**Background**

Hospital staff spend much of each shift carrying drugs and nursing goods between departments. We make specialist equipment and sell it through dealers, whose fitters look after it on site. We need a self-driving delivery robot that takes these goods along corridors, through lifts and onto wards, and hands them only to the right person. We expect to build 200 a year. It is a premium product, but tooling must suit that number.

**Goals**

- Carry 30 kg on two levels, 15 kg on each, with room on each for a box of 280 × 280 × 220 mm. No load surface may lie below 450 mm.
- Travel at 1 m/s or more on the level, and run ten hours on a charge in mixed duty.
- Climb, start on and hold on 8 degree ramps fully loaded, also without power for holding.
- Keep the goods locked up, with or without power. Authorised staff open the robot on the ward.
- Greet people with a friendly face, lights, sound and a touch screen.

**Constraints**

- Pass 700 mm clear doorways, turn on the spot inside a 750 mm circle, and stand no taller than 1,350 mm.
- Weigh no more than 75 kg empty.
- Cross lift sills of 8 mm, and never drive down a stair.
- Stay upright when someone leans on it with 100 N at a height of 1 m.
- Anyone beside it can stop it at once. One person can push a dead robot aside without tools.
- Charge from our existing dock, which meets the rear with two contacts 72 mm apart, 238 mm above the floor.
- Withstand daily wiping with disinfectant; spills must not reach the electronics.
- A fitter changes the battery or a drive wheel on site with hand tools.

Our own shop does machining, sheet metal, welding, plastics work, painting and assembly. Suppliers offer casting, forging, moulding, extrusion, spinning, printing, plating, rubber goods and electronics.

# The design

**What the ramp asks for**

I start with a mass budget of 60 kg, but the parts add up to about 68 kg, so I size for 98 kg loaded. On 8 degrees that pulls back with 98 × 9.81 × sin 8° = 134 N. Starting there at 0.8 m/s² adds 78 N. Rolling resistance adds perhaps 20 N.

**Keeping the drive wheels on the floor**

Two driven wheels on one axle line through the middle let the robot turn on the spot. Castors in front and behind keep it upright. With all six wheels on a rigid frame, the drive wheels would hang 14 mm in the air at the ramp's foot: the front castors stand 25 mm up the slope, and the axle lies 224/400 of the way along from the rear ones. Sprung drive wheels would reach down, but they lose grip as their springs extend.

Instead, a swing arm on each side carries a drive wheel and a front castor. The body stands on the two arm pivots, 108 mm ahead of the axle, and on the rear castors. At the ramp's foot the arm tilts 8 degrees and the body 2.6, so the arm needs 5.4 of its 6 degrees each way. An oil damper calms it, and a pin inside a polyurethane ring ends its travel.

The drive wheels carry about 340 N of the loaded robot. Holding on the ramp needs a friction of 134/340 = 0.39, and a full start 232/340 = 0.68.

**Room for motor and brake**

Between the tyre and the battery slide lie about 100 mm, which must also hold the arm. A geared motor with its brake in line is too long for that. A direct-drive hub motor sits inside the 156 mm bore of the rim, with a flat spring-applied brake beside it.

The 200 mm wheel needs (134 + 20) / 2 × 0.1 = 7.7 N m on the ramp and 11.6 N m to start there. The motor gives 7 N m rated and 20 N m peak, so it climbs above its rating, for the length of a ramp only. Its 115 rpm gives 1.2 m/s.

The two 12 N m brakes hold 240 N against 134 N. One alone holds 120 N, which is too little for the loaded robot, and would let even the empty one swing round the braked wheel.

The 17 mm C45 axle stands still, and its 9 mm bore takes the motor's leads. With 170 N acting 69 mm out from the arm, its flattened section sees about 32 MPa. Two 6003 bearings carry the wheel.

**A slim body that people lean on**

The 9.4 kg battery lies between the wheels, on a 5 mm steel base plate. Four ball rollers stand 18 mm off the floor and catch a tilt. I estimate that the empty robot leans at 66 N from behind, pushed at 1 m, and falls at 135 N. A longer base would help, but would eat into the turning circle.

Four 30 mm slotted aluminium posts rise from steel feet that bridge the castors' room. A welded frame would also serve. Posts need no jig of that size, and their slots take the fender stays and the door frame. Three 3 mm aluminium sheets tie them together: a tray for electronics at 303 mm, a deck at 485 mm and a top frame at 1,059 mm. Tray and deck rest on channels bolted through the posts. Those M6 bolts get only 4 N m, because their nuts bear on the lips of a slot.

**Two boxes above the electronics**

Drawers would need runners and a lock each. One bay with a shelf and one door is simpler and wipes clean. The stainless liner is 316 mm wide and 320 mm deep, with its floor at 509 mm. The clear heights at the door are about 250 mm on each level. The floor laps over the sill, so spills wipe straight out. With 150 N at its middle, the shelf's two folded edges see about 41 MPa even if they carry everything.

**A door that stays shut without power**

A magnet lock would let go with a flat battery, so a sprung bolt holds the door, and a motor withdraws it after a card is read. A Bowden cable behind the rear cover is the fallback. One screw holds that cover, so the cable's knob pulls only once a key has unlocked it. The door is a folded pan taped to a curved skin. A slotted stay stops it at 110 degrees, and a sprung pad on the stay keeps it where it is left.

**Covers for 200 a year**

Injection moulds for covers about 600 mm tall would be spread over too few robots. Large covers are therefore thermoformed from ABS, about 3 mm thick, then trimmed, and painted where they are silver. This asks for draft and round edges, and leaves no bosses, so routed ABS rails are cemented inside. One fender and one flank each serve both sides. Small, detailed pieces such as grilles, ears and the screen housing are moulded. Odd brackets are sintered in nylon.

Above 650 mm the face is a plain cylinder of 1,100 mm radius, so visor, slot window and curved light are cut flat from acrylic and bent hot.

**Seeing stairs, people and the dock**

A lidar looks out of a 30 mm gap at the waist. The plinth behind it leaves about 220 degrees of view. Two ultrasonic rangers watch the rear, and reversing is held to 0.3 m/s. Three rangers, a depth camera and a safety edge guard the front.

Stopping from 1.2 m/s at 0.8 m/s² takes 0.9 m, and 0.1 s of delay adds 0.12 m. The front drop sensors therefore look 23 degrees down from under the deck and meet the floor 1.1 m ahead of the castors.

Two stop buttons on the top open both drive relays and set the brakes. Charging contacts 24 mm across sit at the dock's height and spacing.

**Cables, building and service**

Data climbs beside one front post and power beside the other, through bushings. Motor leads loop up to a plug under the tray, with slack for the arm. The top unplugs at two sockets. A ledge and a squeezed gasket at the waist lead spills outside, and kerbs surround the cable ways there.

Assembly runs upward: base plate, arms, posts, tray, deck, bay, door, top frame, face, sides and top. Drive wheels, most lower covers and battery come last, so they also come off first. A wheel slides out sideways after its fender, its plug and two clamp screws from below. The battery slides out behind the rear cover and one bar.

**Check against the brief**

- Payload and boxes: met; 316 × 320 × 250 mm for each box, lowest surface 509 mm.
- Speed: met, 1.2 m/s.
- Ten hours: missed with age. A new battery gives 25.6 V × 36 Ah / 91 W = 10.1 h, and one that has lost a fifth only 8.1 h. To lose a fifth with age, it must start at 36 / 0.8 = 45 Ah, which adds about 2.4 kg and needs room. Aged, it is back at 10.1 h, so the 91 W, partly a guess, must be measured first.
- Ramp: torque and brakes suffice. Motor heating on long ramps, and grip on wet floors, are to be tested. A full start's 0.68 is doubtful even on dry ones, so the controller must start more gently on ramps: 0.2 m/s² needs 174/340 = 0.51.
- Locked goods: met against hands, with or without power, but not against every tool. Whoever undoes the rear cover finds the door's release locked, but cutters at its cable would still open the door. A keyed lock must therefore replace the cover's one screw.
- Face, lights, sound and screen: met.
- Doorway: met, 550 mm wide. Turning circle: met, about 660 mm over the safety edge. Height: met, 1,205 mm.
- Mass: to be weighed. The parts add up to about 68 kg, over my own budget. The larger battery adds 2.4 kg and a wider body perhaps 3 kg, which makes about 73 of the 75 kg. Loaded, 103 kg then pull back with 141 N on the ramp, which the brakes still hold.
- Sills: 8 mm takes about 3 degrees of arm swing; climbing them is to be tested.
- Stairs: to be tested. With the motors alone, the margin would be only about 80 mm at full speed, so a drop also sets the brakes. Where the tyres grip, they need about 0.3 m instead of 0.9 m, which leaves nearly 0.7 m, less their delay. With its mass some 0.4 m up, they pull the empty robot forward like 240 × 0.4 = 96 N at 1 m, so it leans onto its rollers. That it stays upright, here and after a stop button, is to be tested. In reverse, stopping takes 0.09 m, and the rear drop sensors see 0.62 m beyond the castors.
- Leaning: missed sideways. I estimate 135 N from behind, but only about 100 N sideways, which leaves no margin. The posts stand too close outside the swing arms for wheels and castors to move out alone, so the whole robot must grow 30 mm on each side, which adds 68 × 9.81 × 0.03 = 20 N; 610 mm of width and a 720 mm circle still pass. Frame, covers and the battery's room have to be worked out for that width, and leaning then tested. A push from the front isn't worked out yet: after reversing, the rear castors touch the floor only 176 mm behind the axle, and the robot leans about 13 degrees before its rear rollers touch. If it falls under 100 N, castors or rollers must move back.
- Stop buttons: met; the brakes, with 240 N on 98 kg, halt it in about 0.3 m from full speed where the tyres grip, plus their delay. Pushing a dead robot: met on the level, as one latching lever lifts both brakes. On a ramp it is missed: the robot would then roll away, so a sprung grip at pushing height must replace the lever. Still to be checked are a way up for its cables, as the bushings beside the posts are full, and whether one hand can hold both brakes lifted.
- Dock: height and spacing of the contacts met; finding the dock and charging from it are to be tested.
- Disinfectant and spills: to be tested, above all alcohol on the acrylic.
- Service with hand tools: met for the battery, missed for a drive wheel. The base must be propped up to change one. A stand must be bolted to the base plate while the robot is still on its wheels, and then lift it, so that it cannot slip onto the fitter. Where its bolts can be reached, with the skirt only 38 mm off the floor, has to be worked out, and the lift then tried.
- Cost: not costed. Whether the moulds suit 200 a year isn't shown until they are priced.

Two weak spots remain. The body rests on four points, so a twisted floor unloads one diagonal. The grip that this costs a drive wheel on a ramp has to be worked out; if it is too much, the rear castors need a rocking beam. The thin side shells also give a little when pressed, despite two ribs each; if they then rub on anything, they need a third.

The model that follows doesn't have the larger battery, the wider body, the sprung grip, the stand or the cover's lock yet. All five hold up its release.

design.py (build123d, millimetres) builds the pieces and their assembly, and ends with product, the parts list, where each made piece names the folder of its shop programs. Its other words: bodies: what moves as one, the first standing still; joins: how the copies of a body hold; joints: a tree, each at 0 in the pose drawn; stops: copies that meet at the end of a range; loops: pins that close a linkage; rolls: how it runs on the floor; cables: drawn only; order: each copy with the way it comes from, and how far; show: about six seconds of the product at work; along: threaded on before the wire is fixed; carries: the load of its use; yearly: how many are made in a year; spec: the ratings, loads, sizes and flows of such a product; drives: what moves each axis; tools: tool points with their payload. Part 1 of 5:

FILE: design.py
import math
from functools import cache

from build123d import *


# ---------------------------------------------------------------- skin
WALL = 3  # formed covers, after drawing
SEAM = 0.6  # gap between neighbouring covers
BOND = 0.1  # glue line
CROWN_PLAY = 0.3  # the crown of a formed cover stays thicker than its edges
DRAFT = 0.6  # degrees, on mouldings
FACE_Y, FACE_R = -205, 1100  # face: its middle, and its radius across
FOOT_Z, FOOT_R, FACE_Z0 = 650, 260, 484  # the foot sweeps forward from FOOT_Z
FACE_HALF, EDGE_LIGHT_T, EDGE_LIGHT_DEEP = 181, 12, 14
SEAM_X = FACE_HALF + EDGE_LIGHT_T + 2 * BOND  # where the side shells begin
BROW_Z0, BROW_Z1 = 1081, 1091  # level ends of the curved light
SMILE_LOW, SMILE_HIGH = (988, 133), (1009, 117)  # its two arcs: lowest point, half width
SLOT_Z, SLOT_W, SLOT_H = 943, 110, 30
SIDE_HALF, SIDE_CROWN, SIDE_CORNER = 203, 3, 22
SIDE_ROWS = [(470, 213), (515, 208.5), (560, 205.5), (605, 203.7), (650, 203), (695, 203), (740, 203), (800, 203), (880, 203), (990, 203), (1110, 203)]  # height, half width
SIDE_REAR = 204.5  # rear edge of the side shells
BACK_Y, DOOR_HALF = 225, 190  # door skin
CAP_Z0, CAP_Z1, CAP_LIP = 1095, 1104, (115, 135)  # lower edge of the cap: at its lip, elsewhere; half widths of the lip
CAP_PROFILE = [(-240, 1091), (-195, 1112), (-110, 1147), (-20, 1171), (80, 1177), (170, 1173), (260, 1162)]  # y, z along the top
CAP_CORNER, CAP_EDGE, CAP_DRAFT = 30, 14, 3
BASE_PLAN = [(0, 290), (60, 287.5), (116, 280), (160, 267), (198, 239), (216, 188), (221, 100), (222, 0)]  # a quarter of the base's outline
BASE_ROWS = [(30, 0), (130, 0), (230, 1), (330, 5), (430, 12)]  # height, how far the front leans back
BASE_TOP, GRILLE_Z, FENDER_Z = 422, 263, 68
FENDER_PLAN = [(100, 283), (142, 274), (172, 264), (203, 246), (236, 210), (261, 156), (272, 90), (275, 0)]
ARCH = [(90, 395), (142, 330), (170, 301), (200, 273), (222, 256), (250, 238), (290, 218)]  # x, radius of the wheel arch
ARCH_Z, SHOULDER_R = 132, 18
FENDER_NOTCH = [(238, 263), (223, 274.5), (208, 289), (180, 314), (141, 344), (92, 369), (50, 381), (0, 386)]  # y, z of the edge that meets grille and flank
PANEL_HALF, PANEL_Z0, TAPER = 116.5, 64, 1.6  # centre panel; its sides and the light bars close in below the grilles by TAPER degrees
CURL_R, CURL_H = 14, 8  # the panel's top edge curls in
SERVICE_Z0 = 44  # lower edge of the rear cover
BAR_W, BAR_BACK = 26, 266  # light bars: width, y of the flat back
GRILLE_X, GRILLE_Y, GRILLE_WALL, GRILLE_SUNK = 118, 165, 3.5, 1
VENT_SPAN, VENT_TOP, VENT_PITCH, VENT_H, VENTS, VENT_R = (-36, 40), 413, 9.3, 4.5, 12, 56  # span: across the speaker's axis
FLANK_Z0 = 304
RANGER_Z, RANGER_PITCH, EYE_PITCH, EYE_D, RANGER_Y, RANGER_SCREWS = 286, 70, 24, 21, 268, 32
SKIRT_Z0, SKIRT_Z1 = 38, 67
SKIRT_HALF, SKIRT_Y, SKIRT_CORNER = 261, 285.5, 130
BUMPER_T, BUMPER_Z, BUMPER_END, BUMPER_LEAD = 15, (45, 63), -150, 54  # safety edge round the skirt's front; height of its lead
WAIST_Z0, WAIST_HALF, WAIST_FRONT, WAIST_BACK, WAIST_EDGE = 452, 213, -270, 229, 4
NECK_HALF, NECK_Y, NECK_TOP = 193, (-125, 125), WAIST_Z0 - 0.1  # the hood's plinth behind the lidar, whose crown forms a little full
EAR_Y, EAR_Z, EAR_D, EAR_RING_D, EAR_STEPS, EAR_PCD = -100, 1043, 110, 100, (8, 24, 40), 76  # steps: collar, ring, dome
RING_Z0, RING_T, RING_SPIGOT = 1092, 12, 3
RECESS_HALF, RECESS_Y, RECESS_DEEP = 146, (-182, -120), 7
SCREEN_W, SCREEN_L, SCREEN_T, SCREEN_TILT, SCREEN_AT = 278, 180, 10, 15.5, (0, -125, 1157)  # at: its upper front edge
DISPLAY_W, DISPLAY_L, DISPLAY_T = 272, 174, 7
SCREEN_FILLET, SCREEN_ROOT, DISPLAY_EDGE = 1.5, 0.8, 1  # radii: inside the housing's rim, at the roots of its pedestal and bosses, and round the display's back
VESA, SADDLE_DEEP = 100, 28  # the display's screws, VESA MIS-D 100; their heads' depth under its face
DISPLAY_PORT, DISPLAY_PORT_Y = (50, 20, 12), 65  # the block of sockets on its back, and how far up the screen
BUTTON_X, BUTTON_Y, BUTTON_Z, BUTTON_WELL = 166, -105, 1134, 32  # the two stop buttons; even latched, their heads stand clear of the cap
LAMP_AT = (149, -76)  # an amber lamp each side of the screen
RESET_AT, RESET_HOLE = (0, 85), 19.2  # a flush button behind the screen

# ---------------------------------------------------------------- chassis
PLATE_Z, PLATE_T = SKIRT_Z0 + WALL, 5
FLOOR = PLATE_Z + PLATE_T  # top of the base plate
CLAMP_WAY, WHEEL_WAY = (118, 46), (188, 102)  # inner end and half width of the ways through plate and skirt: to the axle's clamp from below, and for the wheel to the side
PLATE_OUTLINE = [(66, 268), (66, 165), (100, 130), (160, 130), (203, 174), (231, 174), (238, 140), (238, WHEEL_WAY[1]), WHEEL_WAY, (WHEEL_WAY[0], CLAMP_WAY[1]), CLAMP_WAY]
SKIRT_SCREWS = [(105, 25), (222, 120)]
CASTOR_X, CASTOR_Y, CASTOR_H, CASTOR_D, CASTOR_TRAIL, CASTOR_STEM, CASTOR_ROOM = 136, 200, 100, 75, 24, 25, 65
CASTOR_SHIFT = 4  # how far a front castor moves back as its arm drops
ROLLER_AT, ROLLER_GAP = (45, 258), 18  # anti-tip rollers, off the floor; the empty robot would tip over them at 135 N, 1 m up
FOOT_T, FOOT_LEG, FOOT_TOE, FOOT_SCREW = 4, 25, 55, (46, 7)  # a post's foot, from the post's middle
FOOT_TOP = CASTOR_H + FOOT_T
POST, POST_X, POST_Y, POST_TOP, POST_LIP = 30, 174, 155, 1059, 2.2
BEARER, BEARER_T, BEARER_SCREW_Y, BEARER_BOLT = 30, 3, 70, 6.1
DECK_T = 3  # tray, deck and top frame
TRAY_Z, DECK_Z = 303, 485
TRAY_TOP, DECK_TOP, ROOF_TOP = TRAY_Z + DECK_T, DECK_Z + DECK_T, POST_TOP + DECK_T
RISER = (176, -110)  # where the cables climb
HANGERS, HANGER_L = (100, 85), 30  # standoffs under the deck and the top ring
LEDGE_T, LEDGE_TOP = 5, DECK_Z - 3.5  # the waist's ledge; deck, face and sides squeeze a gasket onto it
LEDGE_OPENING = [(150, -229), (182, -222), (194, -205), (194, -185), (201, -176), (201, -134), (194, -125), (194, 125), (201, 134), (201, 172)]  # wider at the posts, for a spanner on the bearers' nuts
WAY_D, KERB_D, KERB_H, DRAIN_AT, DRAIN_D = 18, 22, 12, (194, -233), 10  # the waist's cable ways with their kerbs, and its drains
RING_POSTS = (135, 125)
RAIL_T = 8  # ABS rails that are bonded into the covers
SIDE_PEGS = [(189, -70), (189, 100)]
RIB_Z, RIB_X, RIB_PEG = (680, 870), 175, (12, 10)  # the side shells' ribs: heights, inner edge, and the pegs on the posts that they drop over
FACE_PEG, BROW_SCREW = (120, -222), (120, -163)
FLANK_SCREW, FLANK_TAB = (70, 320), 22  # y, z: behind the fender; width of the tray's tabs
FENDER_SCREW_Y, FENDER_SCREW_Z, STAY_WEB_Y, FENDER_STAY_T = 128, (124, 250), 141, 2
GRILLE_LUGS, PANEL_PEG, FOOT_PEG = [(-32, 13), (45, 21)], (92, 248), (92, 272.4)  # lugs: across the speaker's axis, and inward
SPEAKER_AT, SPEAKER_TURN, SPEAKER_PITCH = (153, 246, 365), 28, 40

# ---------------------------------------------------------------- drive
TRACK, WHEEL_D, TYRE_W, RIM_D, RIM_BORE, RIM_W = 440, 200, 50, 176, 156, 44
AXLE_Z = WHEEL_D / 2
COVER_T, COVER_SPIGOT, COVER_BOSS, COVER_BOSS_L, COVER_FLATS, COVER_PCD = 4, 6, 46, 9, 42, 166
SEAL_GROOVE = (152.8, 1.6, 2.7)  # diameter, from the spigot's end, width
BEARING_D, BEARING_OD, BEARING_W, BEARING_SHOULDER = 17, 35, 10, 30  # 6003 2RS
BEARING_FIT, STATOR_FIT, DOWEL_FIT = (-0.01, 0.02), 0.02, 0.03  # interference: g6 on the standing axle, N7 in the turning cover; the stator; dowels in reamed holes
WAVE_WASHER = 0.9  # takes up the end float of the inner bearing
AXLE_SEAT, AXLE_COLLAR, AXLE_BORE, AXLE_FLATS, AXLE_ENDS = 22, 26, 9, 14, (-103, 33)
STATOR_HUB, STATOR_D, STATOR_W = (-2, 18), 140, 24
KEY_W, KEY_L, KEY_DEEP = 6, 14, 3.5
CABLE_SLOT, CABLE_SLOT_Z, BUSH_FIT = (16.5, 10), -11.75, 0.04  # length, width; plastic bushes are sold oversize
BRAKE_D, BRAKE_PCD, BRAKE_DISC_D = 116, 102, 90  # 2 x 12 N m give 240 N at the tyres; an 8 degree ramp pulls the loaded robot with 134 N
# On each side a swing arm carries the drive wheel and the front castor. The body stands on the arms' pivots and on the rear castors, which are bolted to its posts.
ARM_X, ARM_W, ARM_SWING, ARM_DEEP, ARM_BOSS = 121, 30, 6, 25, 10  # the foot of an 8 degree ramp takes 5.4 degrees of swing
PIVOT_Y, PIVOT_Z, PIVOT_BOSS, PIN_D, BUSH_D = 108, 80, 22, 12, 14
STOP_L, STOP_D = 29, 24  # the stop pin stands over the pivot, inside a ring of this diameter
FOLLOWING = {"damper": [-2, 1], "damper rod": [-18.8, 18.3]}  # how far each goes with the swing arm
CLAMP_L, CLAMP_T, CLAMP_PITCH, CLAMP_PLAY = 50, 12, 34, 0.25  # play: each side of the clamp, in the axle's lower flat
BRACKET, BRACKET_FLOOR, BRACKET_GAP, BRACKET_SCREW = (45, 44, 75), 4, 1.2, (10, 16)  # the gap takes a bush's flange
DAMPER_Y, DAMPER_L, DAMPER_EYE = 72, 170, 12
SLEEVE_D, SLEEVE_BORE = 8, 6.2  # the damper's upper eye turns on a sleeve, which an M6 screw clamps to the bearer over a spacer
CASTOR_BRACKET_T, CASTOR_BRACKET_BEND, CASTOR_BOLT_Z = 5, 8, (135, 180)
MOTOR_SOCKET, M16_HOLE = (180, -45), 16.2  # under the tray, behind the fender

# ---------------------------------------------------------------- cargo bay and door
LINER_T, LINER_HALF, LINER_FRONT, LINER_SCREWS = 1, POST_X - POST / 2, -150, [(170, -70), (170, 110)]
LINER_FLANGE, LINER_LAP, LINER_BEND = (-92, 132), 16, 1.5
REAR = POST_Y + POST / 2  # rear face of the posts
SHELF_Z, SHELF_T, SHELF_RAIL, SHELF_RAIL_T, SHELF_RAIL_L, SHELF_SCREW = 780, 2, 18, 1.5, 300, (10.5, 130)  # screws: from the wall, and from the middle
BATTEN, BATTEN_T, BATTEN_L, BATTEN_X = 20, 1.5, 316, 53  # square tubes between the deck and the bay's floor
SILL = DECK_TOP + BATTEN
OPENING_Z, FRAME_T, FRAME_SCREW_Z = (SILL, 1030), 1.5, (503, 775, 1045)
GASKET_T, GASKET_W, DOOR_GAP = 5, 8, 3.5
HINGE, HINGE_BOSS, DOOR_SWING = (177.5, 199.5), 14, 110
LEAF_T, PAN_T, PAN_HALF, PAN_DEEP, PAN_LIP = 5, 1.5, 172, 29, 14
TAPE_W, TAPE_T = 9, 1.1
PAN_Y = REAR + FRAME_T + DOOR_GAP
DOOR_PLAY, DOOR_PIN_L = 2, 12  # end play under the upper bush; the door's weight lies on the lower one
PAN_Z = (DECK_TOP + 1 + LEAF_T, POST_TOP - 1 - DOOR_PLAY - LEAF_T)
DOOR_SCREW_X, DOOR_SCREW_Y = (-135, -45, 95, 128), 192
STAY_POST, STAY_GUIDE = (40, DOOR_SCREW_Y), (20, 160)  # the stay's pin on the door, and its pin on the top frame
STAY_W, STAY_T, STAY_SLOT, STAY_PAD, SHOULDER = 22, 5, 8.3, 2, 12  # a sprung pad rubs on the stay: 5 N at the pull moves the open door
LATCH_AT, LATCH_THROW, LATCH_SCREWS, STRIKER_PLAY = (-90, 191), 12, 54, 1.5
BOLT, BOLT_BITE, BOLT_WEDGE = (10, 14), 9.5, (2, 8)  # section; depth in the door; the wedge that pulls the door in, across and along the bolt
REED_AT, MAGNET_AT = (-150, REAR + 1), (-158, 184)
RELEASE_AT, RELEASE_Z, RELEASE_SCREWS = (-98, 228), 352, 32
PULL_AT, PULL_SIZE = (-135, 900), (36, 120)

# ---------------------------------------------------------------- electrics
BATTERY, BATTERY_PLUG = (140, 326, 165), (40, 150)  # it slides out to the rear; its socket, from the middle of its sole
BAY_T, BAY_PAD, BAY_SCREW, BAR_SCREW, BAR_H = 2, 3, (85, 100), (85, 120), 36  # the end bars' screws: x, z
BAY_WINDOWS, BAY_WINDOW_L = [(76, 30), (171, 44)], 200  # middle and height of the windows that lighten the guides
CONTACT_X, CONTACT_Z, CONTACT_D, HOLDER_Y, HOLDER_HALF, HOLDER_SCREW = 36, 238, 24, 278, 52, (30, 241)
DROP_TILT, DROP_SIZE, DROP_SCREWS, DROP_DOWN, DROP_FOOT = 23, (42, 15, 16), 30, 16, (10, 13)  # down the bracket's flange; screws in its foot
FRONT_DROP, REAR_DROP = (152, -198, 10), (64, 202, 15)  # x, y and outward turn; the beams meet the floor 1100 and 620 mm beyond the castors, outside their tracks
WAIST_WAY = (0, -100)
WAIST_WAYS = [RISER, (-RISER[0], RISER[1]), WAIST_WAY]
LIDAR_Y, LIDAR_Z, LIDAR_SCREWS, LIDAR_FOOT = -205, 380, 44, 53
COMPUTER_AT, COMPUTER_SIZE = (-72, -95), (110, 120, 48)
DRIVER_AT, DRIVER_SIZE = (-72, 105), (97, 130, 32)
MODEM_AT, MODEM_SIZE = (80, 20), (100, 70, 24)
FUSE_AT, FUSE_SIZE = (98, 200), (30, 44, 24)
POWER_AT, POWER_SIZE = (74, 90), (110, 160)
CONTROL_AT, CONTROL_SIZE = (74, -90), (100, 110)
BOARD_T, BOARD_LIFT, BOARD_EDGE, BOARD_CORNER = 1.6, 8, 5, 3
POWER_PLUGS = {"battery": (-30, 70), "pack": (-14.5, 75), "charger": (9, 73), "left fan": (22, 73), "right fan": (35, 73), "drive": (-46, -30), "enable": (-49, -53), "left brake": (-38, -71), "right brake": (-26, -71),
               "computer": (-13, -73), "link": (4.5, -73), "modem": (23, -73), "display": (35, -73), "stop": (47, -24), "bumper": (47, -36), "release": (47, -47), "reset": (49, -58)}
CONTROL_PLUGS = {"link": (-24, 48), "rear rangers": (-1, 48), "rear left bar": (14, 48), "rear right bar": (26, 48), "driver": (-43, 20), "computer": (-43, 4), "front rangers": (-29, -48),
                 "front left drop": (-14, -48), "front right drop": (0, -48), "front left bar": (16, -48), "front right bar": (28, -48), "lights": (43, -22), "latch": (43, -9), "door": (43, 4),
                 "rear left drop": (34, 17), "rear right drop": (43, 17), "dock": (43, 31)}
TRAY_WAYS = {"left": (-90, -8), "right": (90, -8), "front": (0, -156), "power": (40, 184), "rear": (5, 184), "release": (-28, 215)}  # bushed cable ways
SOCKETS, SOCKET_Z, SOCKET_DEEP = 5, 12, 6  # along each side of a boxed unit
TOP_SOCKET_AT, TOP_SOCKET, TOP_PLUG_H = (110, -77), (20, 36, 14), 16  # the top unplugs here: data on the left, power and stop chain on the right
SMILE_LEAD = (93, 1032)
CAMERA_Y, CAMERA_Z, CAMERA_SCREW = -164, 1040, (30, -138)
CAMERA_TILT, DEPTH_LENS, DEPTH_T = 30, (-191, 950), 25  # the depth camera looks down through the slot, and sees the floor from 0.5 m ahead
SWITCH_X, SWITCH_Y, SWITCH_Z, SWITCH_PANEL, SWITCH_WINDOW = 36, 258, 362, (70, 402), (128, 68)  # the panel's half width and top
LEVER_BODY, LEVER_SCREWS, LEVER_DEEP = (32, 32), 48, 55
SWITCH_BLOCK, BUTTON_NECK, BUTTON_DEEP, BUTTON_BLOCK = 45, 13, 47, (20, 38)
CLIP_Z = (620, 800, 980)  # cable clips on the liner


# ================================================================ drawing aids
BASE = (Align.CENTER, Align.CENTER, Align.MIN)
FRONT = Plane.XZ  # sketches on it read as seen from the front, and extrude toward the viewer
X, Y, Z = Vector(1, 0, 0), Vector(0, 1, 0), Vector(0, 0, 1)
TAN_TAPER = math.tan(math.radians(TAPER))


def both(*points):
    """Points and their mirror images in x."""
    return [(s * x, y) for x, y in points for s in (1, -1)]


def four(*points):
    return [(x, t * y) for x, y in both(*points) for t in (1, -1)]


def around(at, points):
    return [(at[0] + x, at[1] + y) for x, y in points]


def polar(radius, angle, centre=(0, 0)):
    return (centre[0] + radius * math.cos(math.radians(angle)), centre[1] + radius * math.sin(math.radians(angle)))


def space(x, y, z):
    """The box between three pairs of limits."""
    low, high = zip(*(sorted(pair) for pair in (x, y, z)))
    return Solid.make_box(*(b - a for a, b in zip(low, high)), Plane(low))


def outline(points, radius=0):
    """A polygon, with its corners rounded."""
    with BuildSketch() as sketch:
        with BuildLine():
            clockwise = sum(a[0] * b[1] - a[1] * b[0] for a, b in zip(points, [*points[1:], points[0]])) < 0
            Polyline(*(points[::-1] if clockwise else points), close=True)
        make_face()
        if radius:
            fillet(sketch.vertices(), radius)
    return sketch.sketch


def symmetric(half, radius=0):
    return outline(half + [(-x, y) for x, y in reversed(half)], radius)


def holes(diameter, points):
    """Round holes, to take out of a sketch."""
    with BuildSketch() as sketch:
        with Locations(*points):
            Circle(diameter / 2)
    return sketch.sketch


def bent(points, thickness, radius):
    """The section of a bent sheet: points run along one face, and the metal lies to their left."""
    line = [Vector(*p) for p in points]
    ways = [(b - a).normalized() for a, b in zip(line, line[1:])]
    lefts = [Z.cross(w) for w in ways]
    other = [p + (a + b) * (thickness / (1 + a.dot(b))) for p, a, b in zip(line, lefts[:1] + lefts, lefts + lefts[-1:])]
    with BuildSketch() as section:
        add(outline([(p.X, p.Y) for p in line + other[::-1]]))
        for k in range(1, len(line) - 1):
            inner, outer = (other[k], line[k]) if ways[k - 1].cross(ways[k]).Z > 0 else (line[k], other[k])
            fillet(section.vertices().sort_by_distance(inner)[0], radius)
            fillet(section.vertices().sort_by_distance(outer)[0], radius + thickness)
    return section.sketch


def drafted(sketch, plane, amount, taper):
    with BuildPart() as prism:
        with BuildSketch(plane):
            add(sketch)
        extrude(amount=amount, taper=taper)
    return prism.part


def turned(profile):
    """A round part about z, from its half section (radius, z)."""
    with BuildPart() as part:
        with BuildSketch(Plane.XZ):
            add(outline(profile))
        revolve(axis=Axis.Z)
    return part.part


def tube(bore, outside, z0, z1):
    return turned([(bore / 2, z0), (outside / 2, z0), (outside / 2, z1), (bore / 2, z1)])


def rod(diameter, at, way, length):
    return Solid.make_cylinder(diameter / 2, length, Plane(Vector(*at), z_dir=way))


# ================================================================ outer bodies that the covers are cut from
def parallel(points, inset, count, closed=False):
    """Points of the smooth curve through points, set in to its right."""
    guide = Edge.make_spline([Vector(*p) for p in points], periodic=closed)
    spots = [k / (count - (not closed)) for k in range(count)]
    return [guide @ s + (guide % s).cross(Vector(0, 0, 1)) * inset for s in spots]


def all_round(quarter):
    """A whole outline, clockwise from the middle of the back, from its first quarter."""
    half = quarter + [(x, -y) for x, y in quarter[-2::-1]]
    return half + [(-x, y) for x, y in half[-2:0:-1]]


def face_y(x, z, inset=0):
    """Where the face lies."""
    sweep = FOOT_R - math.sqrt((FOOT_R + inset) ** 2 - max(FOOT_Z - z, 0) ** 2)
    return FACE_Y + FACE_R - math.sqrt((FACE_R + sweep) ** 2 - x**2)


@cache
def face_body(inset):
    """The face's profile, turned about an upright axis far behind it."""
    low, high = FACE_Z0 - 14, CAP_Z1 + 20
    with BuildPart() as body:
        with BuildSketch(Plane.YZ):
            with BuildLine():
                upright = Line((FACE_Y + inset, high), (FACE_Y + inset, FOOT_Z))
                foot = TangentArc(upright @ 1, (face_y(0, low, inset), low), tangent=(0, -1))
                Polyline(foot @ 1, (-100, low), (-100, high), upright @ 0)
            make_face()
        axis = Axis((0, FACE_Y + FACE_R, 0), (0, 0, 1))
        revolve(axis=axis, revolution_arc=24)
    return body.part.rotate(axis, -12)


def crowned(half, front, back, corner, side_crown, end_radius=None):
    """A plan with bowed sides and ends and round corners."""
    with BuildSketch() as plan:
        with BuildLine():
            x = half - side_crown
            sag = end_radius - math.sqrt(end_radius**2 - x**2) if end_radius else 0.5
            a, b = front + sag, back - sag
            ThreePointArc((-x, a), (0, front), (x, a))
            ThreePointArc((x, a), (half, (a + b) / 2), (x, b))
            ThreePointArc((x, b), (0, back), (-x, b))
            ThreePointArc((-x, b), (-half, (a + b) / 2), (-x, a))
        make_face()
        fillet(plan.vertices(), corner)
    return plan.sketch


@cache
def side_body(inset):
    """The right side: a shallow dish whose front edge follows the edge light."""
    with BuildPart() as body:
        for z, half in SIDE_ROWS:
            rise = half - SIDE_CROWN - SEAM_X
            corner = SIDE_CORNER + 1.8 * (half - SIDE_HALF)
            run = math.sqrt(corner**2 - (corner - rise) ** 2)
            front, rear = [(half - SIDE_CROWN - corner, y) for y in (face_y(SEAM_X, z, inset) - inset + 0.5 + run, SIDE_REAR - run)]  # centres of its corners
            bow = 2 * math.degrees(math.atan(2 * SIDE_CROWN / (rear[1] - front[1])))
            with BuildSketch(Plane.XY.offset(z)):
                with BuildLine():
                    nose = CenterArc(front, corner - inset, -80, 80 - bow)
                    tail = CenterArc(rear, corner - inset, bow, 80 - bow)
                    TangentArc(nose @ 1, tail @ 0, tangent=nose % 1)
                    Line(tail @ 1, nose @ 0)
                make_face()
        loft()
    return body.part


@cache
def cap_body(inset):
    """The top: a drafted plan under a sloping crown, with a round edge."""
    low = CAP_Z0 - 45
    flare = (CAP_Z1 - low) * math.tan(math.radians(CAP_DRAFT))
    with BuildPart() as body:
        for z, grow in ((low, flare - inset), (2 * CAP_Z1 - low + 50, -flare - 50 * math.tan(math.radians(CAP_DRAFT)) - inset)):
            with BuildSketch(Plane.XY.offset(z)):
                add(crowned(SIDE_HALF + 1 + grow, FACE_Y - 3 - grow, BACK_Y + 2 + grow, CAP_CORNER + grow, SIDE_CROWN, FACE_R + grow))
        loft(ruled=True)
        with BuildSketch(Plane.YZ.offset(-250)):
            with BuildLine():
                top = Spline(parallel(CAP_PROFILE, inset, 13))
                Polyline(top @ 1, ((top @ 1).X, low - 5), ((top @ 0).X, low - 5), top @ 0)
            make_face()
        extrude(amount=500, mode=Mode.INTERSECT)
        fillet(body.faces().sort_by(Axis.Z)[-1].edges(), CAP_EDGE - inset)
    return body.part


def base_plan(lean, inset):
    return parallel(all_round([(x * (1 - lean / 2 / BASE_PLAN[-1][0]), y * (1 - lean / BASE_PLAN[0][1])) for x, y in BASE_PLAN]), inset, 56, closed=True)


@cache
def base_body(inset):
    """The core of the base, alike in front and behind."""
    with BuildPart() as body:
        for z, lean in BASE_ROWS:
            with BuildSketch(Plane.XY.offset(z)):
                with BuildLine():
                    add(Edge.make_spline(base_plan(lean, inset), periodic=True, parameters=list(range(57))))
                make_face()
        loft()
    return body.part


@cache
def panel_body(inset):
    """The base's core, with the panels' round top edge."""
    with BuildPart() as body:
        add(base_body(inset))
        split(bisect_by=Plane.XY.offset(BASE_TOP - CURL_H + CURL_R - inset), keep=Keep.BOTTOM)
        fillet(body.faces().sort_by(Axis.Z)[-1].edges(), CURL_R - inset)
    return body.part


@cache
def fender_body(inset):
    """The right fender: an upright wall, a turned arch, and a round shoulder between them."""
    with BuildPart() as body:
        with BuildSketch(Plane.XY.offset(20)):
            with BuildLine():
                side = Spline(parallel(FENDER_PLAN + [(x, -y) for x, y in FENDER_PLAN[-2::-1]], inset, 33))
                Line(side @ 1, side @ 0)
            make_face()
        extrude(amount=520)
        with BuildSketch(Plane.XY.offset(ARCH_Z)):
            with BuildLine():
                crest = Spline(parallel(ARCH, inset, 13))
                Polyline(crest @ 1, ((crest @ 1).X, 0), ((crest @ 0).X, 0), crest @ 0)
            make_face()
        revolve(axis=Axis((0, 0, ARCH_Z), (1, 0, 0)), mode=Mode.INTERSECT)
        fillet(body.edges().sort_by(SortBy.LENGTH)[-1], SHOULDER_R - inset)
    return body.part


def tub(half, front, back, corner, crown, end_radius, low, high, edge, inset):
    """A tray with 3 degrees of draft and a round lower edge; its plan is given at the height high."""
    with BuildPart() as body:
        for z in (low + inset, high + 12):
            grow = (z - high) * math.tan(math.radians(3)) - inset
            with BuildSketch(Plane.XY.offset(z)):
                add(crowned(half + grow, front - grow, back + grow, corner + grow, crown, end_radius + grow))
        loft(ruled=True)
        fillet(body.faces().sort_by(Axis.Z)[0].edges(), edge - inset)
    return body.part


@cache
def skirt_body(inset):
    return tub(SKIRT_HALF, -SKIRT_Y, SKIRT_Y, SKIRT_CORNER, 36, 700, SKIRT_Z0, SKIRT_Z1, 6.5, inset)


@cache
def waist_body(inset):
    return tub(WAIST_HALF, WAIST_FRONT, WAIST_BACK, 28, SIDE_CROWN, FACE_R, WAIST_Z0, FACE_Z0, 8, inset)


@cache
def hood_body(inset):
    """A flat floor for the lidar's gap, with a plinth that reaches up to the waist."""
    side = max(inset, 0.5)  # the plinth's walls draw thinner than the floor
    with BuildPart() as body:
        with BuildSketch(Plane.XY.offset(BASE_TOP - 20)):
            Rectangle(500, 620)
        extrude(amount=20 - inset)
        with BuildSketch(Plane.XY.offset(NECK_TOP - inset)):
            RectangleRounded(2 * (NECK_HALF - side), NECK_Y[1] - NECK_Y[0] - 2 * side, 12 - side)
        extrude(amount=-(WAIST_Z0 - BASE_TOP + 5), taper=-18)
        fillet(body.faces().sort_by(Axis.Z)[-1].edges(), 6 - inset)
        fillet(body.faces().filter_by(Plane.XY).sort_by(Axis.Z)[1].inner_wires()[0].edges(), 1 + inset)
    return body.part


@cache
def door_body(inset):
    """The door's skin: an upright cylinder, like the face."""
    with BuildPart() as body:
        with BuildSketch(Plane.XY.offset(FACE_Z0 - 30)):
            with Locations((0, BACK_Y - FACE_R)):
                Circle(FACE_R - inset)
            with Locations((0, BACK_Y)):
                Rectangle(480, 160, mode=Mode.INTERSECT)
        extrude(amount=BROW_Z1 - FACE_Z0 + 60)
    return body.part


def level(body, z):
    """The outline of a body at a height, as a sketch."""
    return (Face.make_rect(900, 900, Plane.XY.offset(z)) & body).face().moved(Location((0, 0, -z)))


@cache
def cap_crown(inset=0):
    return Edge.make_spline(parallel(CAP_PROFILE, inset, 13))


def on_cap(x, y, inset=0):
    """The point of the cap's crown over (x, y), and the way that it faces."""
    crown = cap_crown(inset)
    spot = crown.find_intersection_points(Axis((y, 0, 0), (0, 1, 0)))[0]
    slope = crown.tangent_at(crown.param_at_point(spot))
    return Vector(x, y, spot.Y), Vector(0, -slope.Y, slope.X)


def under_smile(arc, level_z, grow=0):
    """All that lies below one edge of the curved light, seen from the front."""
    low, half = arc
    with BuildSketch() as sketch:
        with BuildLine():
            ThreePointArc((-half, level_z), (0, low), (half, level_z))
            Polyline((half, level_z), (220, level_z), (220, 400), (-220, 400), (-220, level_z), (-half, level_z))
        make_face()
        fillet([v for v in sketch.vertices() if abs(abs(v.X) - half) < 0.01], 22)
        if grow:
            offset(amount=grow)
    return sketch.sketch


def panel_x(z):
    """The side of the centre panel."""
    return PANEL_HALF - max(GRILLE_Z - z, 0) * TAN_TAPER


def fender_x(z):
    """The fender's edge at the light bar."""
    return panel_x(z) + SEAM + BAR_W + BOND


# ================================================================ covers of the upper body
@cache
def face_outline():
    with BuildSketch() as sketch:
        add(under_smile(SMILE_LOW, BROW_Z0))
        with Locations((0, FACE_Z0 + 1)):
            Rectangle(2 * FACE_HALF, 700, align=(Align.CENTER, Align.MIN), mode=Mode.INTERSECT)
        with Locations((0, SLOT_Z)):
            SlotOverall(SLOT_W, SLOT_H, mode=Mode.SUBTRACT)
    return sketch.sketch


@cache
def curved_light_outline():
    with BuildSketch() as sketch:
        add(under_smile(SMILE_HIGH, BROW_Z1))
        add(under_smile(SMILE_LOW, BROW_Z0, SEAM), mode=Mode.SUBTRACT)
        Rectangle(2 * (SEAM_X - SEAM), 2400, mode=Mode.INTERSECT)
    return sketch.sketch


@cache
def visor_outline():
    with BuildSketch() as sketch:
        add(symmetric([(SMILE_HIGH[1], SMILE_LOW[0]), (SMILE_HIGH[1], CAP_Z0 - SEAM)]))
        add(under_smile(SMILE_HIGH, BROW_Z1, SEAM), mode=Mode.SUBTRACT)
    return sketch.sketch


def front_skin(shape, inset=0, wall=WALL):
    """The part of the face's skin that lies inside a shape seen from the front."""
    with BuildPart() as skin:
        with BuildSketch(FRONT.offset(150)):
            add(shape)
        extrude(amount=150)
        add(face_body(inset), mode=Mode.INTERSECT)
        add(face_body(inset + wall), mode=Mode.SUBTRACT)
    return skin.part


@cache
def make_front_shell():
    return front_skin(face_outline())


@cache
def make_curved_light():
    return front_skin(curved_light_outline())


@cache
def make_visor():
    return front_skin(visor_outline())


def window_outline():
    with BuildSketch() as sketch:
        with Locations((0, SLOT_Z)):
            SlotOverall(SLOT_W - SEAM, SLOT_H - SEAM)
    return sketch.sketch


@cache
def make_slot_window():
    return front_skin(window_outline())


def edge_band(z0, z1, near, far):
    """A band between two depths behind the face's edge, in y and z."""
    x = FACE_HALF + 2
    with BuildSketch() as band:
        with BuildLine():
            for depth in (near, far):
                upright = Line((face_y(x, z1, depth), z1), (face_y(x, FOOT_Z, depth), FOOT_Z))
                TangentArc(upright @ 1, (face_y(x, z0, depth), z0), tangent=(0, -1))
            for z in (z0, z1):
                Line((face_y(x, z, near), z), (face_y(x, z, far), z))
        make_face()
    return band.sketch


@cache
def make_edge_light():
    """An opal light guide; the LED strip shines into its back."""
    with BuildPart() as light:
        with BuildSketch(Plane.YZ):
            add(edge_band(FACE_Z0 + 1, BROW_Z0, 0, EDGE_LIGHT_DEEP))
            with Locations((0, DECK_TOP + 2)):  # clears the deck
                Rectangle(2 * 236, 20, align=(Align.CENTER, Align.MAX), mode=Mode.SUBTRACT)
        extrude(amount=EDGE_LIGHT_T)
    return light.part


@cache
def make_edge_strip():
    with BuildPart() as strip:
        with BuildSketch(Plane.YZ.offset(1)):
            add(edge_band(555, 1052, EDGE_LIGHT_DEEP + BOND, EDGE_LIGHT_DEEP + 2))
        extrude(amount=EDGE_LIGHT_T - 2)
    return strip.part


def smile_band(width):
    """An arc along the middle of the curved light."""
    with BuildSketch() as band:
        SlotArc(Edge.make_three_point_arc((-100, 1038), (0, 998.5), (100, 1038)), width)
    return band.sketch


@cache
def make_smile_strip():
    return front_skin(smile_band(8), WALL + BOND, 2)


def brow_outline():
    with BuildSketch() as sketch:
        add(symmetric([(68, SLOT_Z - 24), (68, 975), (165, 1040), (165, BROW_Z1 - 2)], 6))
        add(smile_band(10), mode=Mode.SUBTRACT)  # for the LED strip
        with Locations((0, SLOT_Z)):  # the cameras look through
            SlotOverall(SLOT_W - 7, SLOT_H - 7, mode=Mode.SUBTRACT)
        add(holes(30, [(0, CAMERA_Z)]), mode=Mode.SUBTRACT)
    return sketch.sketch


@cache
def make_brow_frame():
    """Cemented behind face, curved light, visor and window."""
    return front_skin(brow_outline(), WALL + BOND)


@cache
def make_brow_lug():
    """Cemented to the brow frame, and screwed onto the top frame."""
    x, y = BROW_SCREW
    with BuildPart() as lug:
        with BuildSketch():
            add(outline([(x - 30, FACE_Y), (x + 30, FACE_Y), (x + 8, y + 8), (x - 8, y + 8)], 3))
            add(level(face_body(2 * (WALL + BOND)), ROOF_TOP), mode=Mode.INTERSECT)
            add(holes(4.5, [BROW_SCREW]), mode=Mode.SUBTRACT)
        extrude(amount=RAIL_T)
    return lug.part


def peg(x, y, top):
    """A pin with a lead-in, that drops into a hole of the deck."""
    return turned([(0, 0), (3.9, 0), (3.9, -5), (3, -6.5), (0, -6.5)]).moved(Location((x, y, top)))


@cache
def make_face_foot():
    """Bonded into the face's foot; its pegs drop into the deck."""
    with BuildPart() as foot:
        add(front_skin(symmetric([(140, DECK_TOP), (140, DECK_TOP + 22)]), WALL + BOND, 3))
        for x, y in both(FACE_PEG):
            with BuildSketch(Plane.YZ.offset(x - 9)):
                add(outline([(-280, DECK_TOP), (y + 8, DECK_TOP), (y + 8, DECK_TOP + 6), (-280, DECK_TOP + 30)]))
            rib = extrude(amount=18, mode=Mode.PRIVATE)
            add(rib & face_body(WALL + 1.5))
            add(peg(x, y, DECK_TOP))
    return foot.part


def side_x(y, z, inset=0):
    """The point of the right side shell at (y, z)."""
    return max((hit for hit, _ in side_body(inset).find_intersection_points(Axis((0, y, z), (1, 0, 0)))), key=lambda hit: hit.X)


EAR_SCREWS = [polar(EAR_PCD / 2, a) for a in (0, 120, 240)]
EAR_PADS = [side_x(EAR_Y - across, EAR_Z + up) for up, across in EAR_SCREWS]
EAR_SEAT = sum(EAR_PADS, Vector()) / 3
EAR_PLANE = Plane(EAR_SEAT, x_dir=EAR_PADS[0] - EAR_SEAT, z_dir=(EAR_PADS[1] - EAR_SEAT).cross(EAR_PADS[2] - EAR_SEAT))


@cache
def make_right_side_shell():
    with BuildPart() as shell:
        add(side_body(0))
        add(side_body(WALL), mode=Mode.SUBTRACT)
        add(space((SEAM_X, 230), (-300, 300), (FACE_Z0 + 1, BROW_Z1)), mode=Mode.INTERSECT)
        with BuildSketch(EAR_PLANE):
            add(holes(3.4, EAR_SCREWS))
            Circle(5)  # aerial lead
        extrude(amount=6, both=True, mode=Mode.SUBTRACT)
    return shell.part


@cache
def make_left_side_shell():
    return mirror(make_right_side_shell(), Plane.YZ)


def side_rail_outline():
    (x, front), (_, back) = SIDE_PEGS
    return outline([(x - 7, front - 12), (230, front - 12), (230, back + 12), (x - 7, back + 12)], 3)


@cache
def make_side_rail():
    """Bonded into a side shell, and screwed onto the top frame."""
    with BuildPart() as rail:
        with BuildSketch():
            add(side_rail_outline())
            add(level(side_body(WALL + BOND), ROOF_TOP) + symmetric([(SEAM_X, -150), (SEAM_X, 150)]), mode=Mode.INTERSECT)
            add(holes(4.5, SIDE_PEGS), mode=Mode.SUBTRACT)
        extrude(amount=RAIL_T)
    return rail.part


@cache
def make_side_rib():
    """Cemented across a side shell. The fork at each end drops over a peg on a post, and so holds the shell against push and pull."""
    (peg_d, peg_l), face, past, prong = RIB_PEG, POST_Y - POST / 2 - 0.5, POST_X + POST / 2 + 0.5, LINER_HALF + 2
    gap, root, back = peg_d / 2 + 0.2, face - peg_l - 3, -RISER[1] + 10
    fork = [(prong, back), (prong, face), (POST_X - gap, face), (POST_X - gap, root), (POST_X + gap, root), (POST_X + gap, face), (past, face)]
    riser = [(RISER[0] + 11, -back), (RISER[0] + 11, RISER[1] + 10), (RIB_X, RISER[1] + 22)]
    with BuildPart() as rib:
        with BuildSketch():
            add(outline([(230, -REAR), (past, -REAR), *[(x, -y) for x, y in reversed(fork)], *riser, (RIB_X, back), *fork, (past, REAR + 16), (230, REAR + 16)], 3.2))
            add(level(side_body(WALL + BOND), RIB_Z[1]) + symmetric([(SEAM_X, -REAR), (SEAM_X, REAR)]), mode=Mode.INTERSECT)
        extrude(amount=RAIL_T)
    return rib.part


@cache
def make_right_side_foot():
    """Bonded into the foot of a side shell; its pegs drop into the deck."""
    with BuildPart() as foot:
        with BuildSketch(Plane.XY.offset(DECK_TOP)):
            add(side_rail_outline())
        extrude(amount=18)
        add(side_body(WALL + BOND) + space((170, SEAM_X), (-150, 150), (DECK_Z, DECK_Z + 40)), mode=Mode.INTERSECT)
        add(space((170, 202), (-150, 150), (DECK_TOP + 4, DECK_TOP + 20)), mode=Mode.SUBTRACT)
        for x, y in SIDE_PEGS:
            add(peg(x, y, DECK_TOP))
    return foot.part


@cache
def make_left_side_foot():
    return mirror(make_right_side_foot(), Plane.YZ)


EAR_RIM, EAR_FLOOR, EAR_POST, EAR_SPIGOT = 0.5, 2.5, 15, EAR_RING_D / 2 - 3.4


@cache
def make_ear_collar():
    top, r, s = EAR_STEPS[0], EAR_D / 2, EAR_SPIGOT
    with BuildPart() as collar:
        add(turned([(5, EAR_RIM), (s - 0.6, EAR_RIM), (s - 0.4, top - 2), (r - 5, top - 2), (r - 2.2, 2.5), (r - 2.1, EAR_RIM), (r, EAR_RIM), (r - 0.1, 3), (r - 4, top), (s, top), (s - 0.1, top + 2),
                    (s - 2.3, top + 2), (s - 2.6, EAR_FLOOR), (5, EAR_FLOOR)]))
        fillet(collar.edges().filter_by(GeomType.CIRCLE).sort_by(SortBy.RADIUS)[-2], 3)
        with BuildSketch():  # three pads seat it on the curved shell
            add(holes(8, EAR_SCREWS))
        extrude(amount=1)
        add(drafted(holes(7.2, EAR_SCREWS), Plane.XY.offset(EAR_POST), EAR_FLOOR - EAR_POST, -DRAFT))  # posts that meet the dome's bosses
        add(drafted(holes(3.6, EAR_SCREWS), Plane.XY.offset(EAR_POST), -EAR_POST, DRAFT), mode=Mode.SUBTRACT)
    return collar.part


EAR_RING_WALL, EAR_RING_EDGE = 3, 1


@cache
def make_ear_ring():
    """Black and unpainted, so that the aerial works through it."""
    with BuildPart() as ring:
        add(tube(EAR_RING_D - 2 * EAR_RING_WALL, EAR_RING_D, *EAR_STEPS[:2]))
        chamfer(ring.edges().filter_by(GeomType.CIRCLE).group_by(SortBy.RADIUS)[-1], EAR_RING_EDGE)
    return ring.part


DOME_R = EAR_RING_D / 2 - 2


def dome_room(wall):
    """What lies under the ear's dome, wall inside it."""
    _, rim, top = EAR_STEPS
    with BuildPart() as room:
        with BuildSketch(Plane.XZ):
            with BuildLine():
                crown = TangentArc((0, top - wall), (DOME_R - 1.4 * wall, rim + 2.5 - 0.6 * wall), tangent=(1, 0))
                Polyline(crown @ 1, (DOME_R - 1.35 * wall, rim - 2), (0, rim - 2), crown @ 0)
            make_face()
        revolve(axis=Axis.Z)
    return room.part


@cache
def make_ear_dome():
    rim = EAR_STEPS[1]
    with BuildPart() as dome:
        add(dome_room(0))
        add(tube(2 * EAR_SPIGOT, EAR_D, 0, rim), mode=Mode.SUBTRACT)
        add(dome_room(2.4), mode=Mode.SUBTRACT)
        add(drafted(holes(5.8, EAR_SCREWS), Plane.XY.offset(EAR_POST), rim + 5.9 - EAR_POST, -DRAFT))  # screw bosses
        add(drafted(holes(2.4, EAR_SCREWS), Plane.XY.offset(EAR_POST), rim + 3.5 - EAR_POST, DRAFT), mode=Mode.SUBTRACT)
    return dome.part


# ================================================================ the top
def ring_outline():
    with BuildSketch() as sketch:
        add(crowned(SIDE_HALF - 0.5, FACE_Y - 1, BACK_Y + 1, CAP_CORNER - 1, SIDE_CROWN, FACE_R))
        add(symmetric([(CAP_LIP[1] + 2, -230), (CAP_LIP[1] + 2, -194)], 4), mode=Mode.SUBTRACT)  # behind the cap's lip
        (x, y), near, far = RING_POSTS, BUTTON_X - 17, BUTTON_Y - 26  # room for the stop buttons' contacts
        add(symmetric([(95, -176), (x - 14, -y + 14), (near, -y + 14), (near, far), (182, far), (182, y - 30), (x - 14, y - 14), (x - 14, 207)], 6), mode=Mode.SUBTRACT)
    return sketch.sketch


@cache
def ring_spigot():
    """What enters the cap."""
    return level(cap_body(WALL + 3 * BOND), CAP_Z1 + RING_SPIGOT)


@cache
def make_top_ring():
    """The black band under the cap."""
    with BuildPart() as ring:
        extrude(ring_outline(), RING_T)
        with BuildSketch(Plane.XY.offset(RING_T)):
            add(ring_outline())
            add(ring_spigot(), mode=Mode.INTERSECT)
        extrude(amount=RING_SPIGOT)
        extrude(holes(5, four(RING_POSTS)), RING_T + RING_SPIGOT, mode=Mode.SUBTRACT)
    return ring.part


def recess_outline(grow=0):
    with BuildSketch() as sketch:
        with Locations((0, sum(RECESS_Y) / 2)):
            RectangleRounded(2 * (RECESS_HALF + grow), RECESS_Y[1] - RECESS_Y[0] + 2 * grow, 6 + grow)
    return sketch.sketch


CONSOLE_RIM = 2.8
SCREEN_PLANE = Plane(SCREEN_AT, x_dir=X, z_dir=Z.rotate(Axis.X, SCREEN_TILT))  # its face; y runs up the screen
VESA_HOLES = four((VESA / 2, VESA / 2))
DISPLAY_SCREWS = around((0, SCREEN_L / 2), VESA_HOLES)


def cap_window():
    """The display's sockets reach through the cap, and are plugged from below."""
    with BuildSketch() as sketch:
        with Locations((0, round(SCREEN_PLANE.from_local_coords((0, DISPLAY_PORT_Y, -2 * DISPLAY_T)).Y))):
            RectangleRounded(DISPLAY_PORT[0] + 12, DISPLAY_PORT[1] + 14, 6)
    return sketch.sketch


def cap_drillings():
    """Diameter, start, direction and depth of the holes for the lamps, and for the display's screws."""
    lamps = [(M16_HOLE, spot + way, -way, WALL + 2) for spot, way in (on_cap(*at) for at in both(LAMP_AT))]
    return lamps + [(5, SCREEN_PLANE.from_local_coords((x, y, -SCREEN_T)), -SCREEN_PLANE.z_dir, SADDLE_DEEP - SCREEN_T) for x, y in DISPLAY_SCREWS]


@cache
def make_top_cap():
    with BuildPart() as cap:
        add(cap_body(0))
        add(cap_body(WALL), mode=Mode.SUBTRACT)
        add(space((-250, 250), (-250, 250), (1000, CAP_Z0)), mode=Mode.SUBTRACT)
        add(space((-250, 250), (-150, 250), (1000, CAP_Z1)), mode=Mode.SUBTRACT)
        for side in (1, -1):  # the lower edge dips to a lip over the visor
            with BuildSketch(FRONT.offset(140)):
                add(outline([(side * x, z) for x, z in ((CAP_LIP[0], CAP_Z0), (CAP_LIP[1], CAP_Z1), (250, CAP_Z1), (250, 1000), (CAP_LIP[0], 1000))]))
            extrude(amount=100, mode=Mode.SUBTRACT)
        with BuildSketch(Plane.XY.offset(CAP_Z1 + 1)):
            add(recess_outline())
            add(holes(BUTTON_WELL, both((BUTTON_X, BUTTON_Y))))
            add(cap_window() + holes(RESET_HOLE + 0.4, [RESET_AT]))
        extrude(amount=100, mode=Mode.SUBTRACT)
        add([rod(*drilling) for drilling in cap_drillings()], mode=Mode.SUBTRACT)
    return cap.part


def under_crown(inset):
    """All that lies deeper than inset under the cap's crown."""
    with BuildPart() as body:
        with BuildSketch(Plane.YZ.offset(-200)):
            with BuildLine():
                top = add(cap_crown(inset)).edge()
                Polyline(top @ 1, ((top @ 1).X, 1050), ((top @ 0).X, 1050), top @ 0)
            make_face()
        extrude(amount=400)
    return body.part

@cache
def make_console():
    """The recess in front of the screen; the card reader lies under its floor."""
    with BuildPart() as console:
        add(drafted(recess_outline(CONSOLE_RIM), Plane.XY.offset(CAP_Z1), 45, DRAFT))
        add(under_crown(WALL + BOND), mode=Mode.INTERSECT)
        with BuildSketch(READER_PLANE):
            Rectangle(400, 200)
        extrude(amount=40, mode=Mode.SUBTRACT)
        with BuildSketch(READER_PLANE.offset(-2.5)):  # the floor, with a step along its front
            with Locations((0, -32)):
                Rectangle(400, 100)
        deep = extrude(amount=-30, mode=Mode.PRIVATE)
        with BuildSketch(READER_PLANE.offset(-4)):
            Rectangle(400, 200)
        shallow = extrude(amount=-30, mode=Mode.PRIVATE)
        add(drafted(recess_outline(-0.7), Plane.XY.offset(CAP_Z1), 45, -DRAFT) & (deep + shallow), mode=Mode.SUBTRACT)
    return console.part


_spot, _way = on_cap(0, sum(RECESS_Y) / 2)
READER_PLANE = Plane(_spot - _way * (RECESS_DEEP + 2.5), x_dir=X, z_dir=-_way)  # underside of the console


@cache
def make_button_well():
    """Sinks a stop button's collar into the cap, about the button's axis."""
    with BuildPart() as well:
        with BuildSketch(Plane.XY.offset(BUTTON_Z - 2)):
            with Locations((0, BUTTON_Y)):
                Circle(BUTTON_WELL / 2 + 5)
        extrude(amount=50)
        add(under_crown(WALL + BOND), mode=Mode.INTERSECT)
        add(rod(BUTTON_WELL, (0, BUTTON_Y, BUTTON_Z), Z, 50), mode=Mode.SUBTRACT)
        add(rod(22.3, (0, BUTTON_Y, BUTTON_Z), -Z, 3), mode=Mode.SUBTRACT)  # 22 mm panel hole, IEC 60947-5-1
    return well.part


def screen_outline(width, length, corner):
    with BuildSketch() as sketch:
        with Locations((0, SCREEN_L / 2)):
            RectangleRounded(width, length, corner)
    return sketch.sketch


SCREEN_FLOOR, SCREEN_AXIS = SCREEN_PLANE.offset(-DISPLAY_T), Axis((0, 0, 0), SCREEN_PLANE.z_dir)


def display_recess():
    with BuildPart() as recess:
        add(drafted(screen_outline(DISPLAY_W + 2 * SEAM, DISPLAY_L + 2 * SEAM, 2), SCREEN_FLOOR, SCREEN_T, -DRAFT))
        fillet(recess.faces().sort_by(SCREEN_AXIS)[0].edges(), SCREEN_FILLET)
    return recess.part


@cache
def make_screen_housing():
    with BuildPart() as housing:
        add(drafted(screen_outline(SCREEN_W, SCREEN_L, 4), SCREEN_PLANE, -SCREEN_T, DRAFT))
        fillet(housing.faces().sort_by(SCREEN_AXIS)[0].edges(), 2.5)
        under = SCREEN_PLANE.offset(1 - SCREEN_T)  # a hollow pedestal that is bedded on the cap in sealant, and bosses for the display's screws
        add(drafted(screen_outline(SCREEN_W - 40, SCREEN_L - 24, 12), under, -30, DRAFT) - drafted(screen_outline(SCREEN_W - 45, SCREEN_L - 29, 9.5), under, -30, -DRAFT))
        add(drafted(holes(9, DISPLAY_SCREWS), under, -30, DRAFT))
        outside, inside = housing.faces().filter_by(SCREEN_PLANE).group_by(SCREEN_AXIS)[1].sort_by(SortBy.AREA)  # the floor's underside
        fillet([edge for root in outside.inner_wires() + inside.wires() for edge in root.edges()], SCREEN_ROOT)
        add([under_crown(-BOND), display_recess()], mode=Mode.SUBTRACT)
        window = Pos(0, DISPLAY_PORT_Y - SCREEN_L / 2) * screen_outline(DISPLAY_PORT[0] + 6, DISPLAY_PORT[1] + 6, 4)
        add(drafted(window + holes(4.5, DISPLAY_SCREWS), SCREEN_FLOOR, -30, -DRAFT), mode=Mode.SUBTRACT)
    return housing.part


@cache
def make_screen_saddle():
    """Bonded under the cap's crown, where it seats two of the display's screws squarely."""
    with BuildPart() as saddle:
        with BuildSketch(SCREEN_PLANE.offset(-SADDLE_DEEP)):
            with Locations((0, SCREEN_L / 2)):
                SlotCenterToCenter(VESA, 14, rotation=90)
                with GridLocations(0, VESA, 1, 2):
                    Circle(4.5 / 2, mode=Mode.SUBTRACT)
        extrude(amount=SADDLE_DEEP)
        add(under_crown(WALL + BOND), mode=Mode.INTERSECT)
    return saddle.part


# ================================================================ waist and base covers
def post_holes(play):
    with BuildSketch() as sketch:
        with Locations(*four((POST_X, POST_Y))):
            RectangleRounded(POST + 2 * play, POST + 2 * play, 2 + play)
    return sketch.sketch


def waist_holes():
    """What passes through both the waist rim and the hood."""
    return post_holes(1.5) + holes(WAY_D, WAIST_WAYS) + holes(4.5, four(HANGERS))


def drop_places(x, y, turn, z):
    """Where the two drop sensors' brackets of one end hang; each looks along its own -y."""
    return [Pos(side * x, y, z) * Rot(0, 0, side * turn if y < 0 else 180 - side * turn) for side in (1, -1)]


FRONT_DROPS, REAR_DROPS = drop_places(*FRONT_DROP, DECK_Z), drop_places(*REAR_DROP, TRAY_Z)
DROP_FLANGE = Plane((0, 0, 0), x_dir=X, z_dir=-Y.rotate(Axis.X, DROP_TILT))  # of a bracket; z is the beam
DROP_SEAT = DROP_FLANGE.location * Pos(0, -DROP_DOWN, 0)
DROP_WINDOW = 28


def drop_screws(brackets):
    return [tuple((at * Pos(x, -y, 0)).position)[:2] for at in brackets for x, y in both(DROP_FOOT)]


def waist_windows():
    """The front drop sensors look out through the rim's floor, which drains at its front corners."""
    with BuildSketch() as sketch:
        for at in FRONT_DROPS:
            with Locations(Pos(0, 0, -DECK_Z) * at * Pos(0, -33, 0)):
                RectangleRounded(DROP_WINDOW, 32, 4)
        add(holes(DRAIN_D, both(DRAIN_AT)))
    return sketch.sketch


@cache
def make_waist_rim():
    with BuildPart() as rim:
        add(waist_body(0))
        add(waist_body(WALL), mode=Mode.SUBTRACT)
        split(bisect_by=Plane.XY.offset(LEDGE_TOP - LEDGE_T - BOND), keep=Keep.BOTTOM)
        with BuildSketch(Plane.XY.offset(WAIST_Z0 - 1)):
            add(waist_holes() + waist_windows())
        extrude(amount=WALL + 1.5, mode=Mode.SUBTRACT)
    return rim.part


@cache
def make_waist_ledge():
    """Cemented onto the rim. It reaches in under face, sides and door, and sheds what runs off them over its round edge."""
    with BuildPart() as ledge:
        with BuildSketch():
            add(level(waist_body(0), LEDGE_TOP - LEDGE_T))
            add(symmetric(LEDGE_OPENING, 4), mode=Mode.SUBTRACT)
        extrude(amount=LEDGE_T)
        fillet(ledge.faces().sort_by(Axis.Z)[-1].outer_wire().edges(), WAIST_EDGE)
    return ledge.part


@cache
def make_waist_gasket():
    """Closed-cell sponge, flush with the foot of face and sides. They and the deck's rear edge squeeze it by 30%."""
    front = face_y(0, DECK_Z)
    with BuildPart() as gasket:
        with BuildSketch():
            add(crowned(WAIST_HALF - 1.5, front, WAIST_BACK, 20, SIDE_CROWN, FACE_R + FACE_Y - front))
            add([symmetric(LEDGE_OPENING, 4), symmetric([(250, REAR + 11), (250, 250)])], mode=Mode.SUBTRACT)
        extrude(amount=GASKET_T)
    return gasket.part


@cache
def make_kerb_sleeve():
    """Cemented round a cable way in the rim's floor, so that no drip follows the cables down."""
    return tube(WAY_D, KERB_D, 0, KERB_H)


@cache
def hood_outline():
    with BuildSketch() as notch:  # for a panel's top edge
        add(symmetric([(PANEL_HALF + 7, 200), (PANEL_HALF + 7, 300)]) - level(panel_body(WALL + SEAM), BASE_TOP))
        fillet(notch.vertices().sort_by(Axis.Y)[:2], 7)
    with BuildSketch() as sketch:
        add(level(base_body(GRILLE_WALL + SEAM), BASE_TOP))
        add([notch.sketch, notch.sketch.rotate(Axis.Z, 180)], mode=Mode.SUBTRACT)
        add(waist_holes(), mode=Mode.SUBTRACT)
        add(holes(54, [(0, LIDAR_Y)]), mode=Mode.SUBTRACT)
    return sketch.sketch


@cache
def make_hood():
    with BuildPart() as hood:
        add(hood_body(0))
        add(hood_body(WALL), mode=Mode.SUBTRACT)
        with BuildSketch(Plane.XY.offset(BASE_TOP - 10)):
            add(hood_outline())
        extrude(amount=60, mode=Mode.INTERSECT)
    return hood.part


def eyes(rangers):
    return [(x + side * EYE_PITCH / 2, RANGER_Z) for x in rangers for side in (-1, 1)]


FRONT_RANGERS, REAR_RANGERS = (-RANGER_PITCH, 0, RANGER_PITCH), (-RANGER_PITCH, RANGER_PITCH)


def panel_outline(rangers, low=PANEL_Z0):
    with BuildSketch() as sketch:
        add(symmetric([(panel_x(low), low), (PANEL_HALF, GRILLE_Z), (PANEL_HALF, BASE_TOP)]))
        add(holes(EYE_D + SEAM, eyes(rangers)), mode=Mode.SUBTRACT)
    return sketch.sketch


def switch_window(grow=0):
    with BuildSketch() as sketch:
        with Locations((0, SWITCH_Z - 2)):
            RectangleRounded(SWITCH_WINDOW[0] + 2 * grow, SWITCH_WINDOW[1] + 2 * grow, 8 + grow)
    return sketch.sketch


def service_outline():
    """The rear cover, with openings for main switch and brake release, charging contacts, dock sensor and drop sensors. Behind it lie battery, fuse and door release."""
    beam = Plane(REAR_DROPS[0] * DROP_SEAT)
    spot = Axis(beam.origin, beam.z_dir).intersect(FRONT.offset(WALL - BASE_PLAN[1][1] + 1))
    with BuildSketch() as sketch:
        add(panel_outline(REAR_RANGERS, SERVICE_Z0))
        add(switch_window(), mode=Mode.SUBTRACT)
        with Locations(*[(x, CONTACT_Z - 3) for x in (-CONTACT_X, 0, CONTACT_X)]):
            SlotCenterToCenter(6, CONTACT_D + 3, rotation=90, mode=Mode.SUBTRACT)
        with Locations(*both((round(spot.X), round(spot.Z)))):
            RectangleRounded(DROP_WINDOW, 16, 4, mode=Mode.SUBTRACT)
    return sketch.sketch


def base_skin(shape):
    with BuildPart() as skin:
        with BuildSketch(FRONT.offset(200)):
            add(shape)
        extrude(amount=120)
        add(panel_body(0), mode=Mode.INTERSECT)
        add(panel_body(WALL), mode=Mode.SUBTRACT)
    return skin.part


@cache
def make_centre_panel():
    return base_skin(panel_outline(FRONT_RANGERS))


@cache
def make_service_cover():
    return base_skin(service_outline())


@cache
def make_switch_bezel():
    """Bonded behind the rear cover's window; its bar is screwed to the switch panel."""
    with BuildPart() as bezel:
        with BuildSketch(FRONT.offset(SWITCH_Y)):
            add(switch_window(4) - switch_window())
        extrude(amount=40)
        add(base_body(WALL + BOND), mode=Mode.INTERSECT)
        with BuildSketch(FRONT.offset(SWITCH_Y)):
            with Locations((0, SWITCH_Z - 2)):
                Rectangle(20, SWITCH_WINDOW[1] + 2)
            add(holes(4.5, [(0, SWITCH_Z)]), mode=Mode.SUBTRACT)
        extrude(amount=4)
    return bezel.part
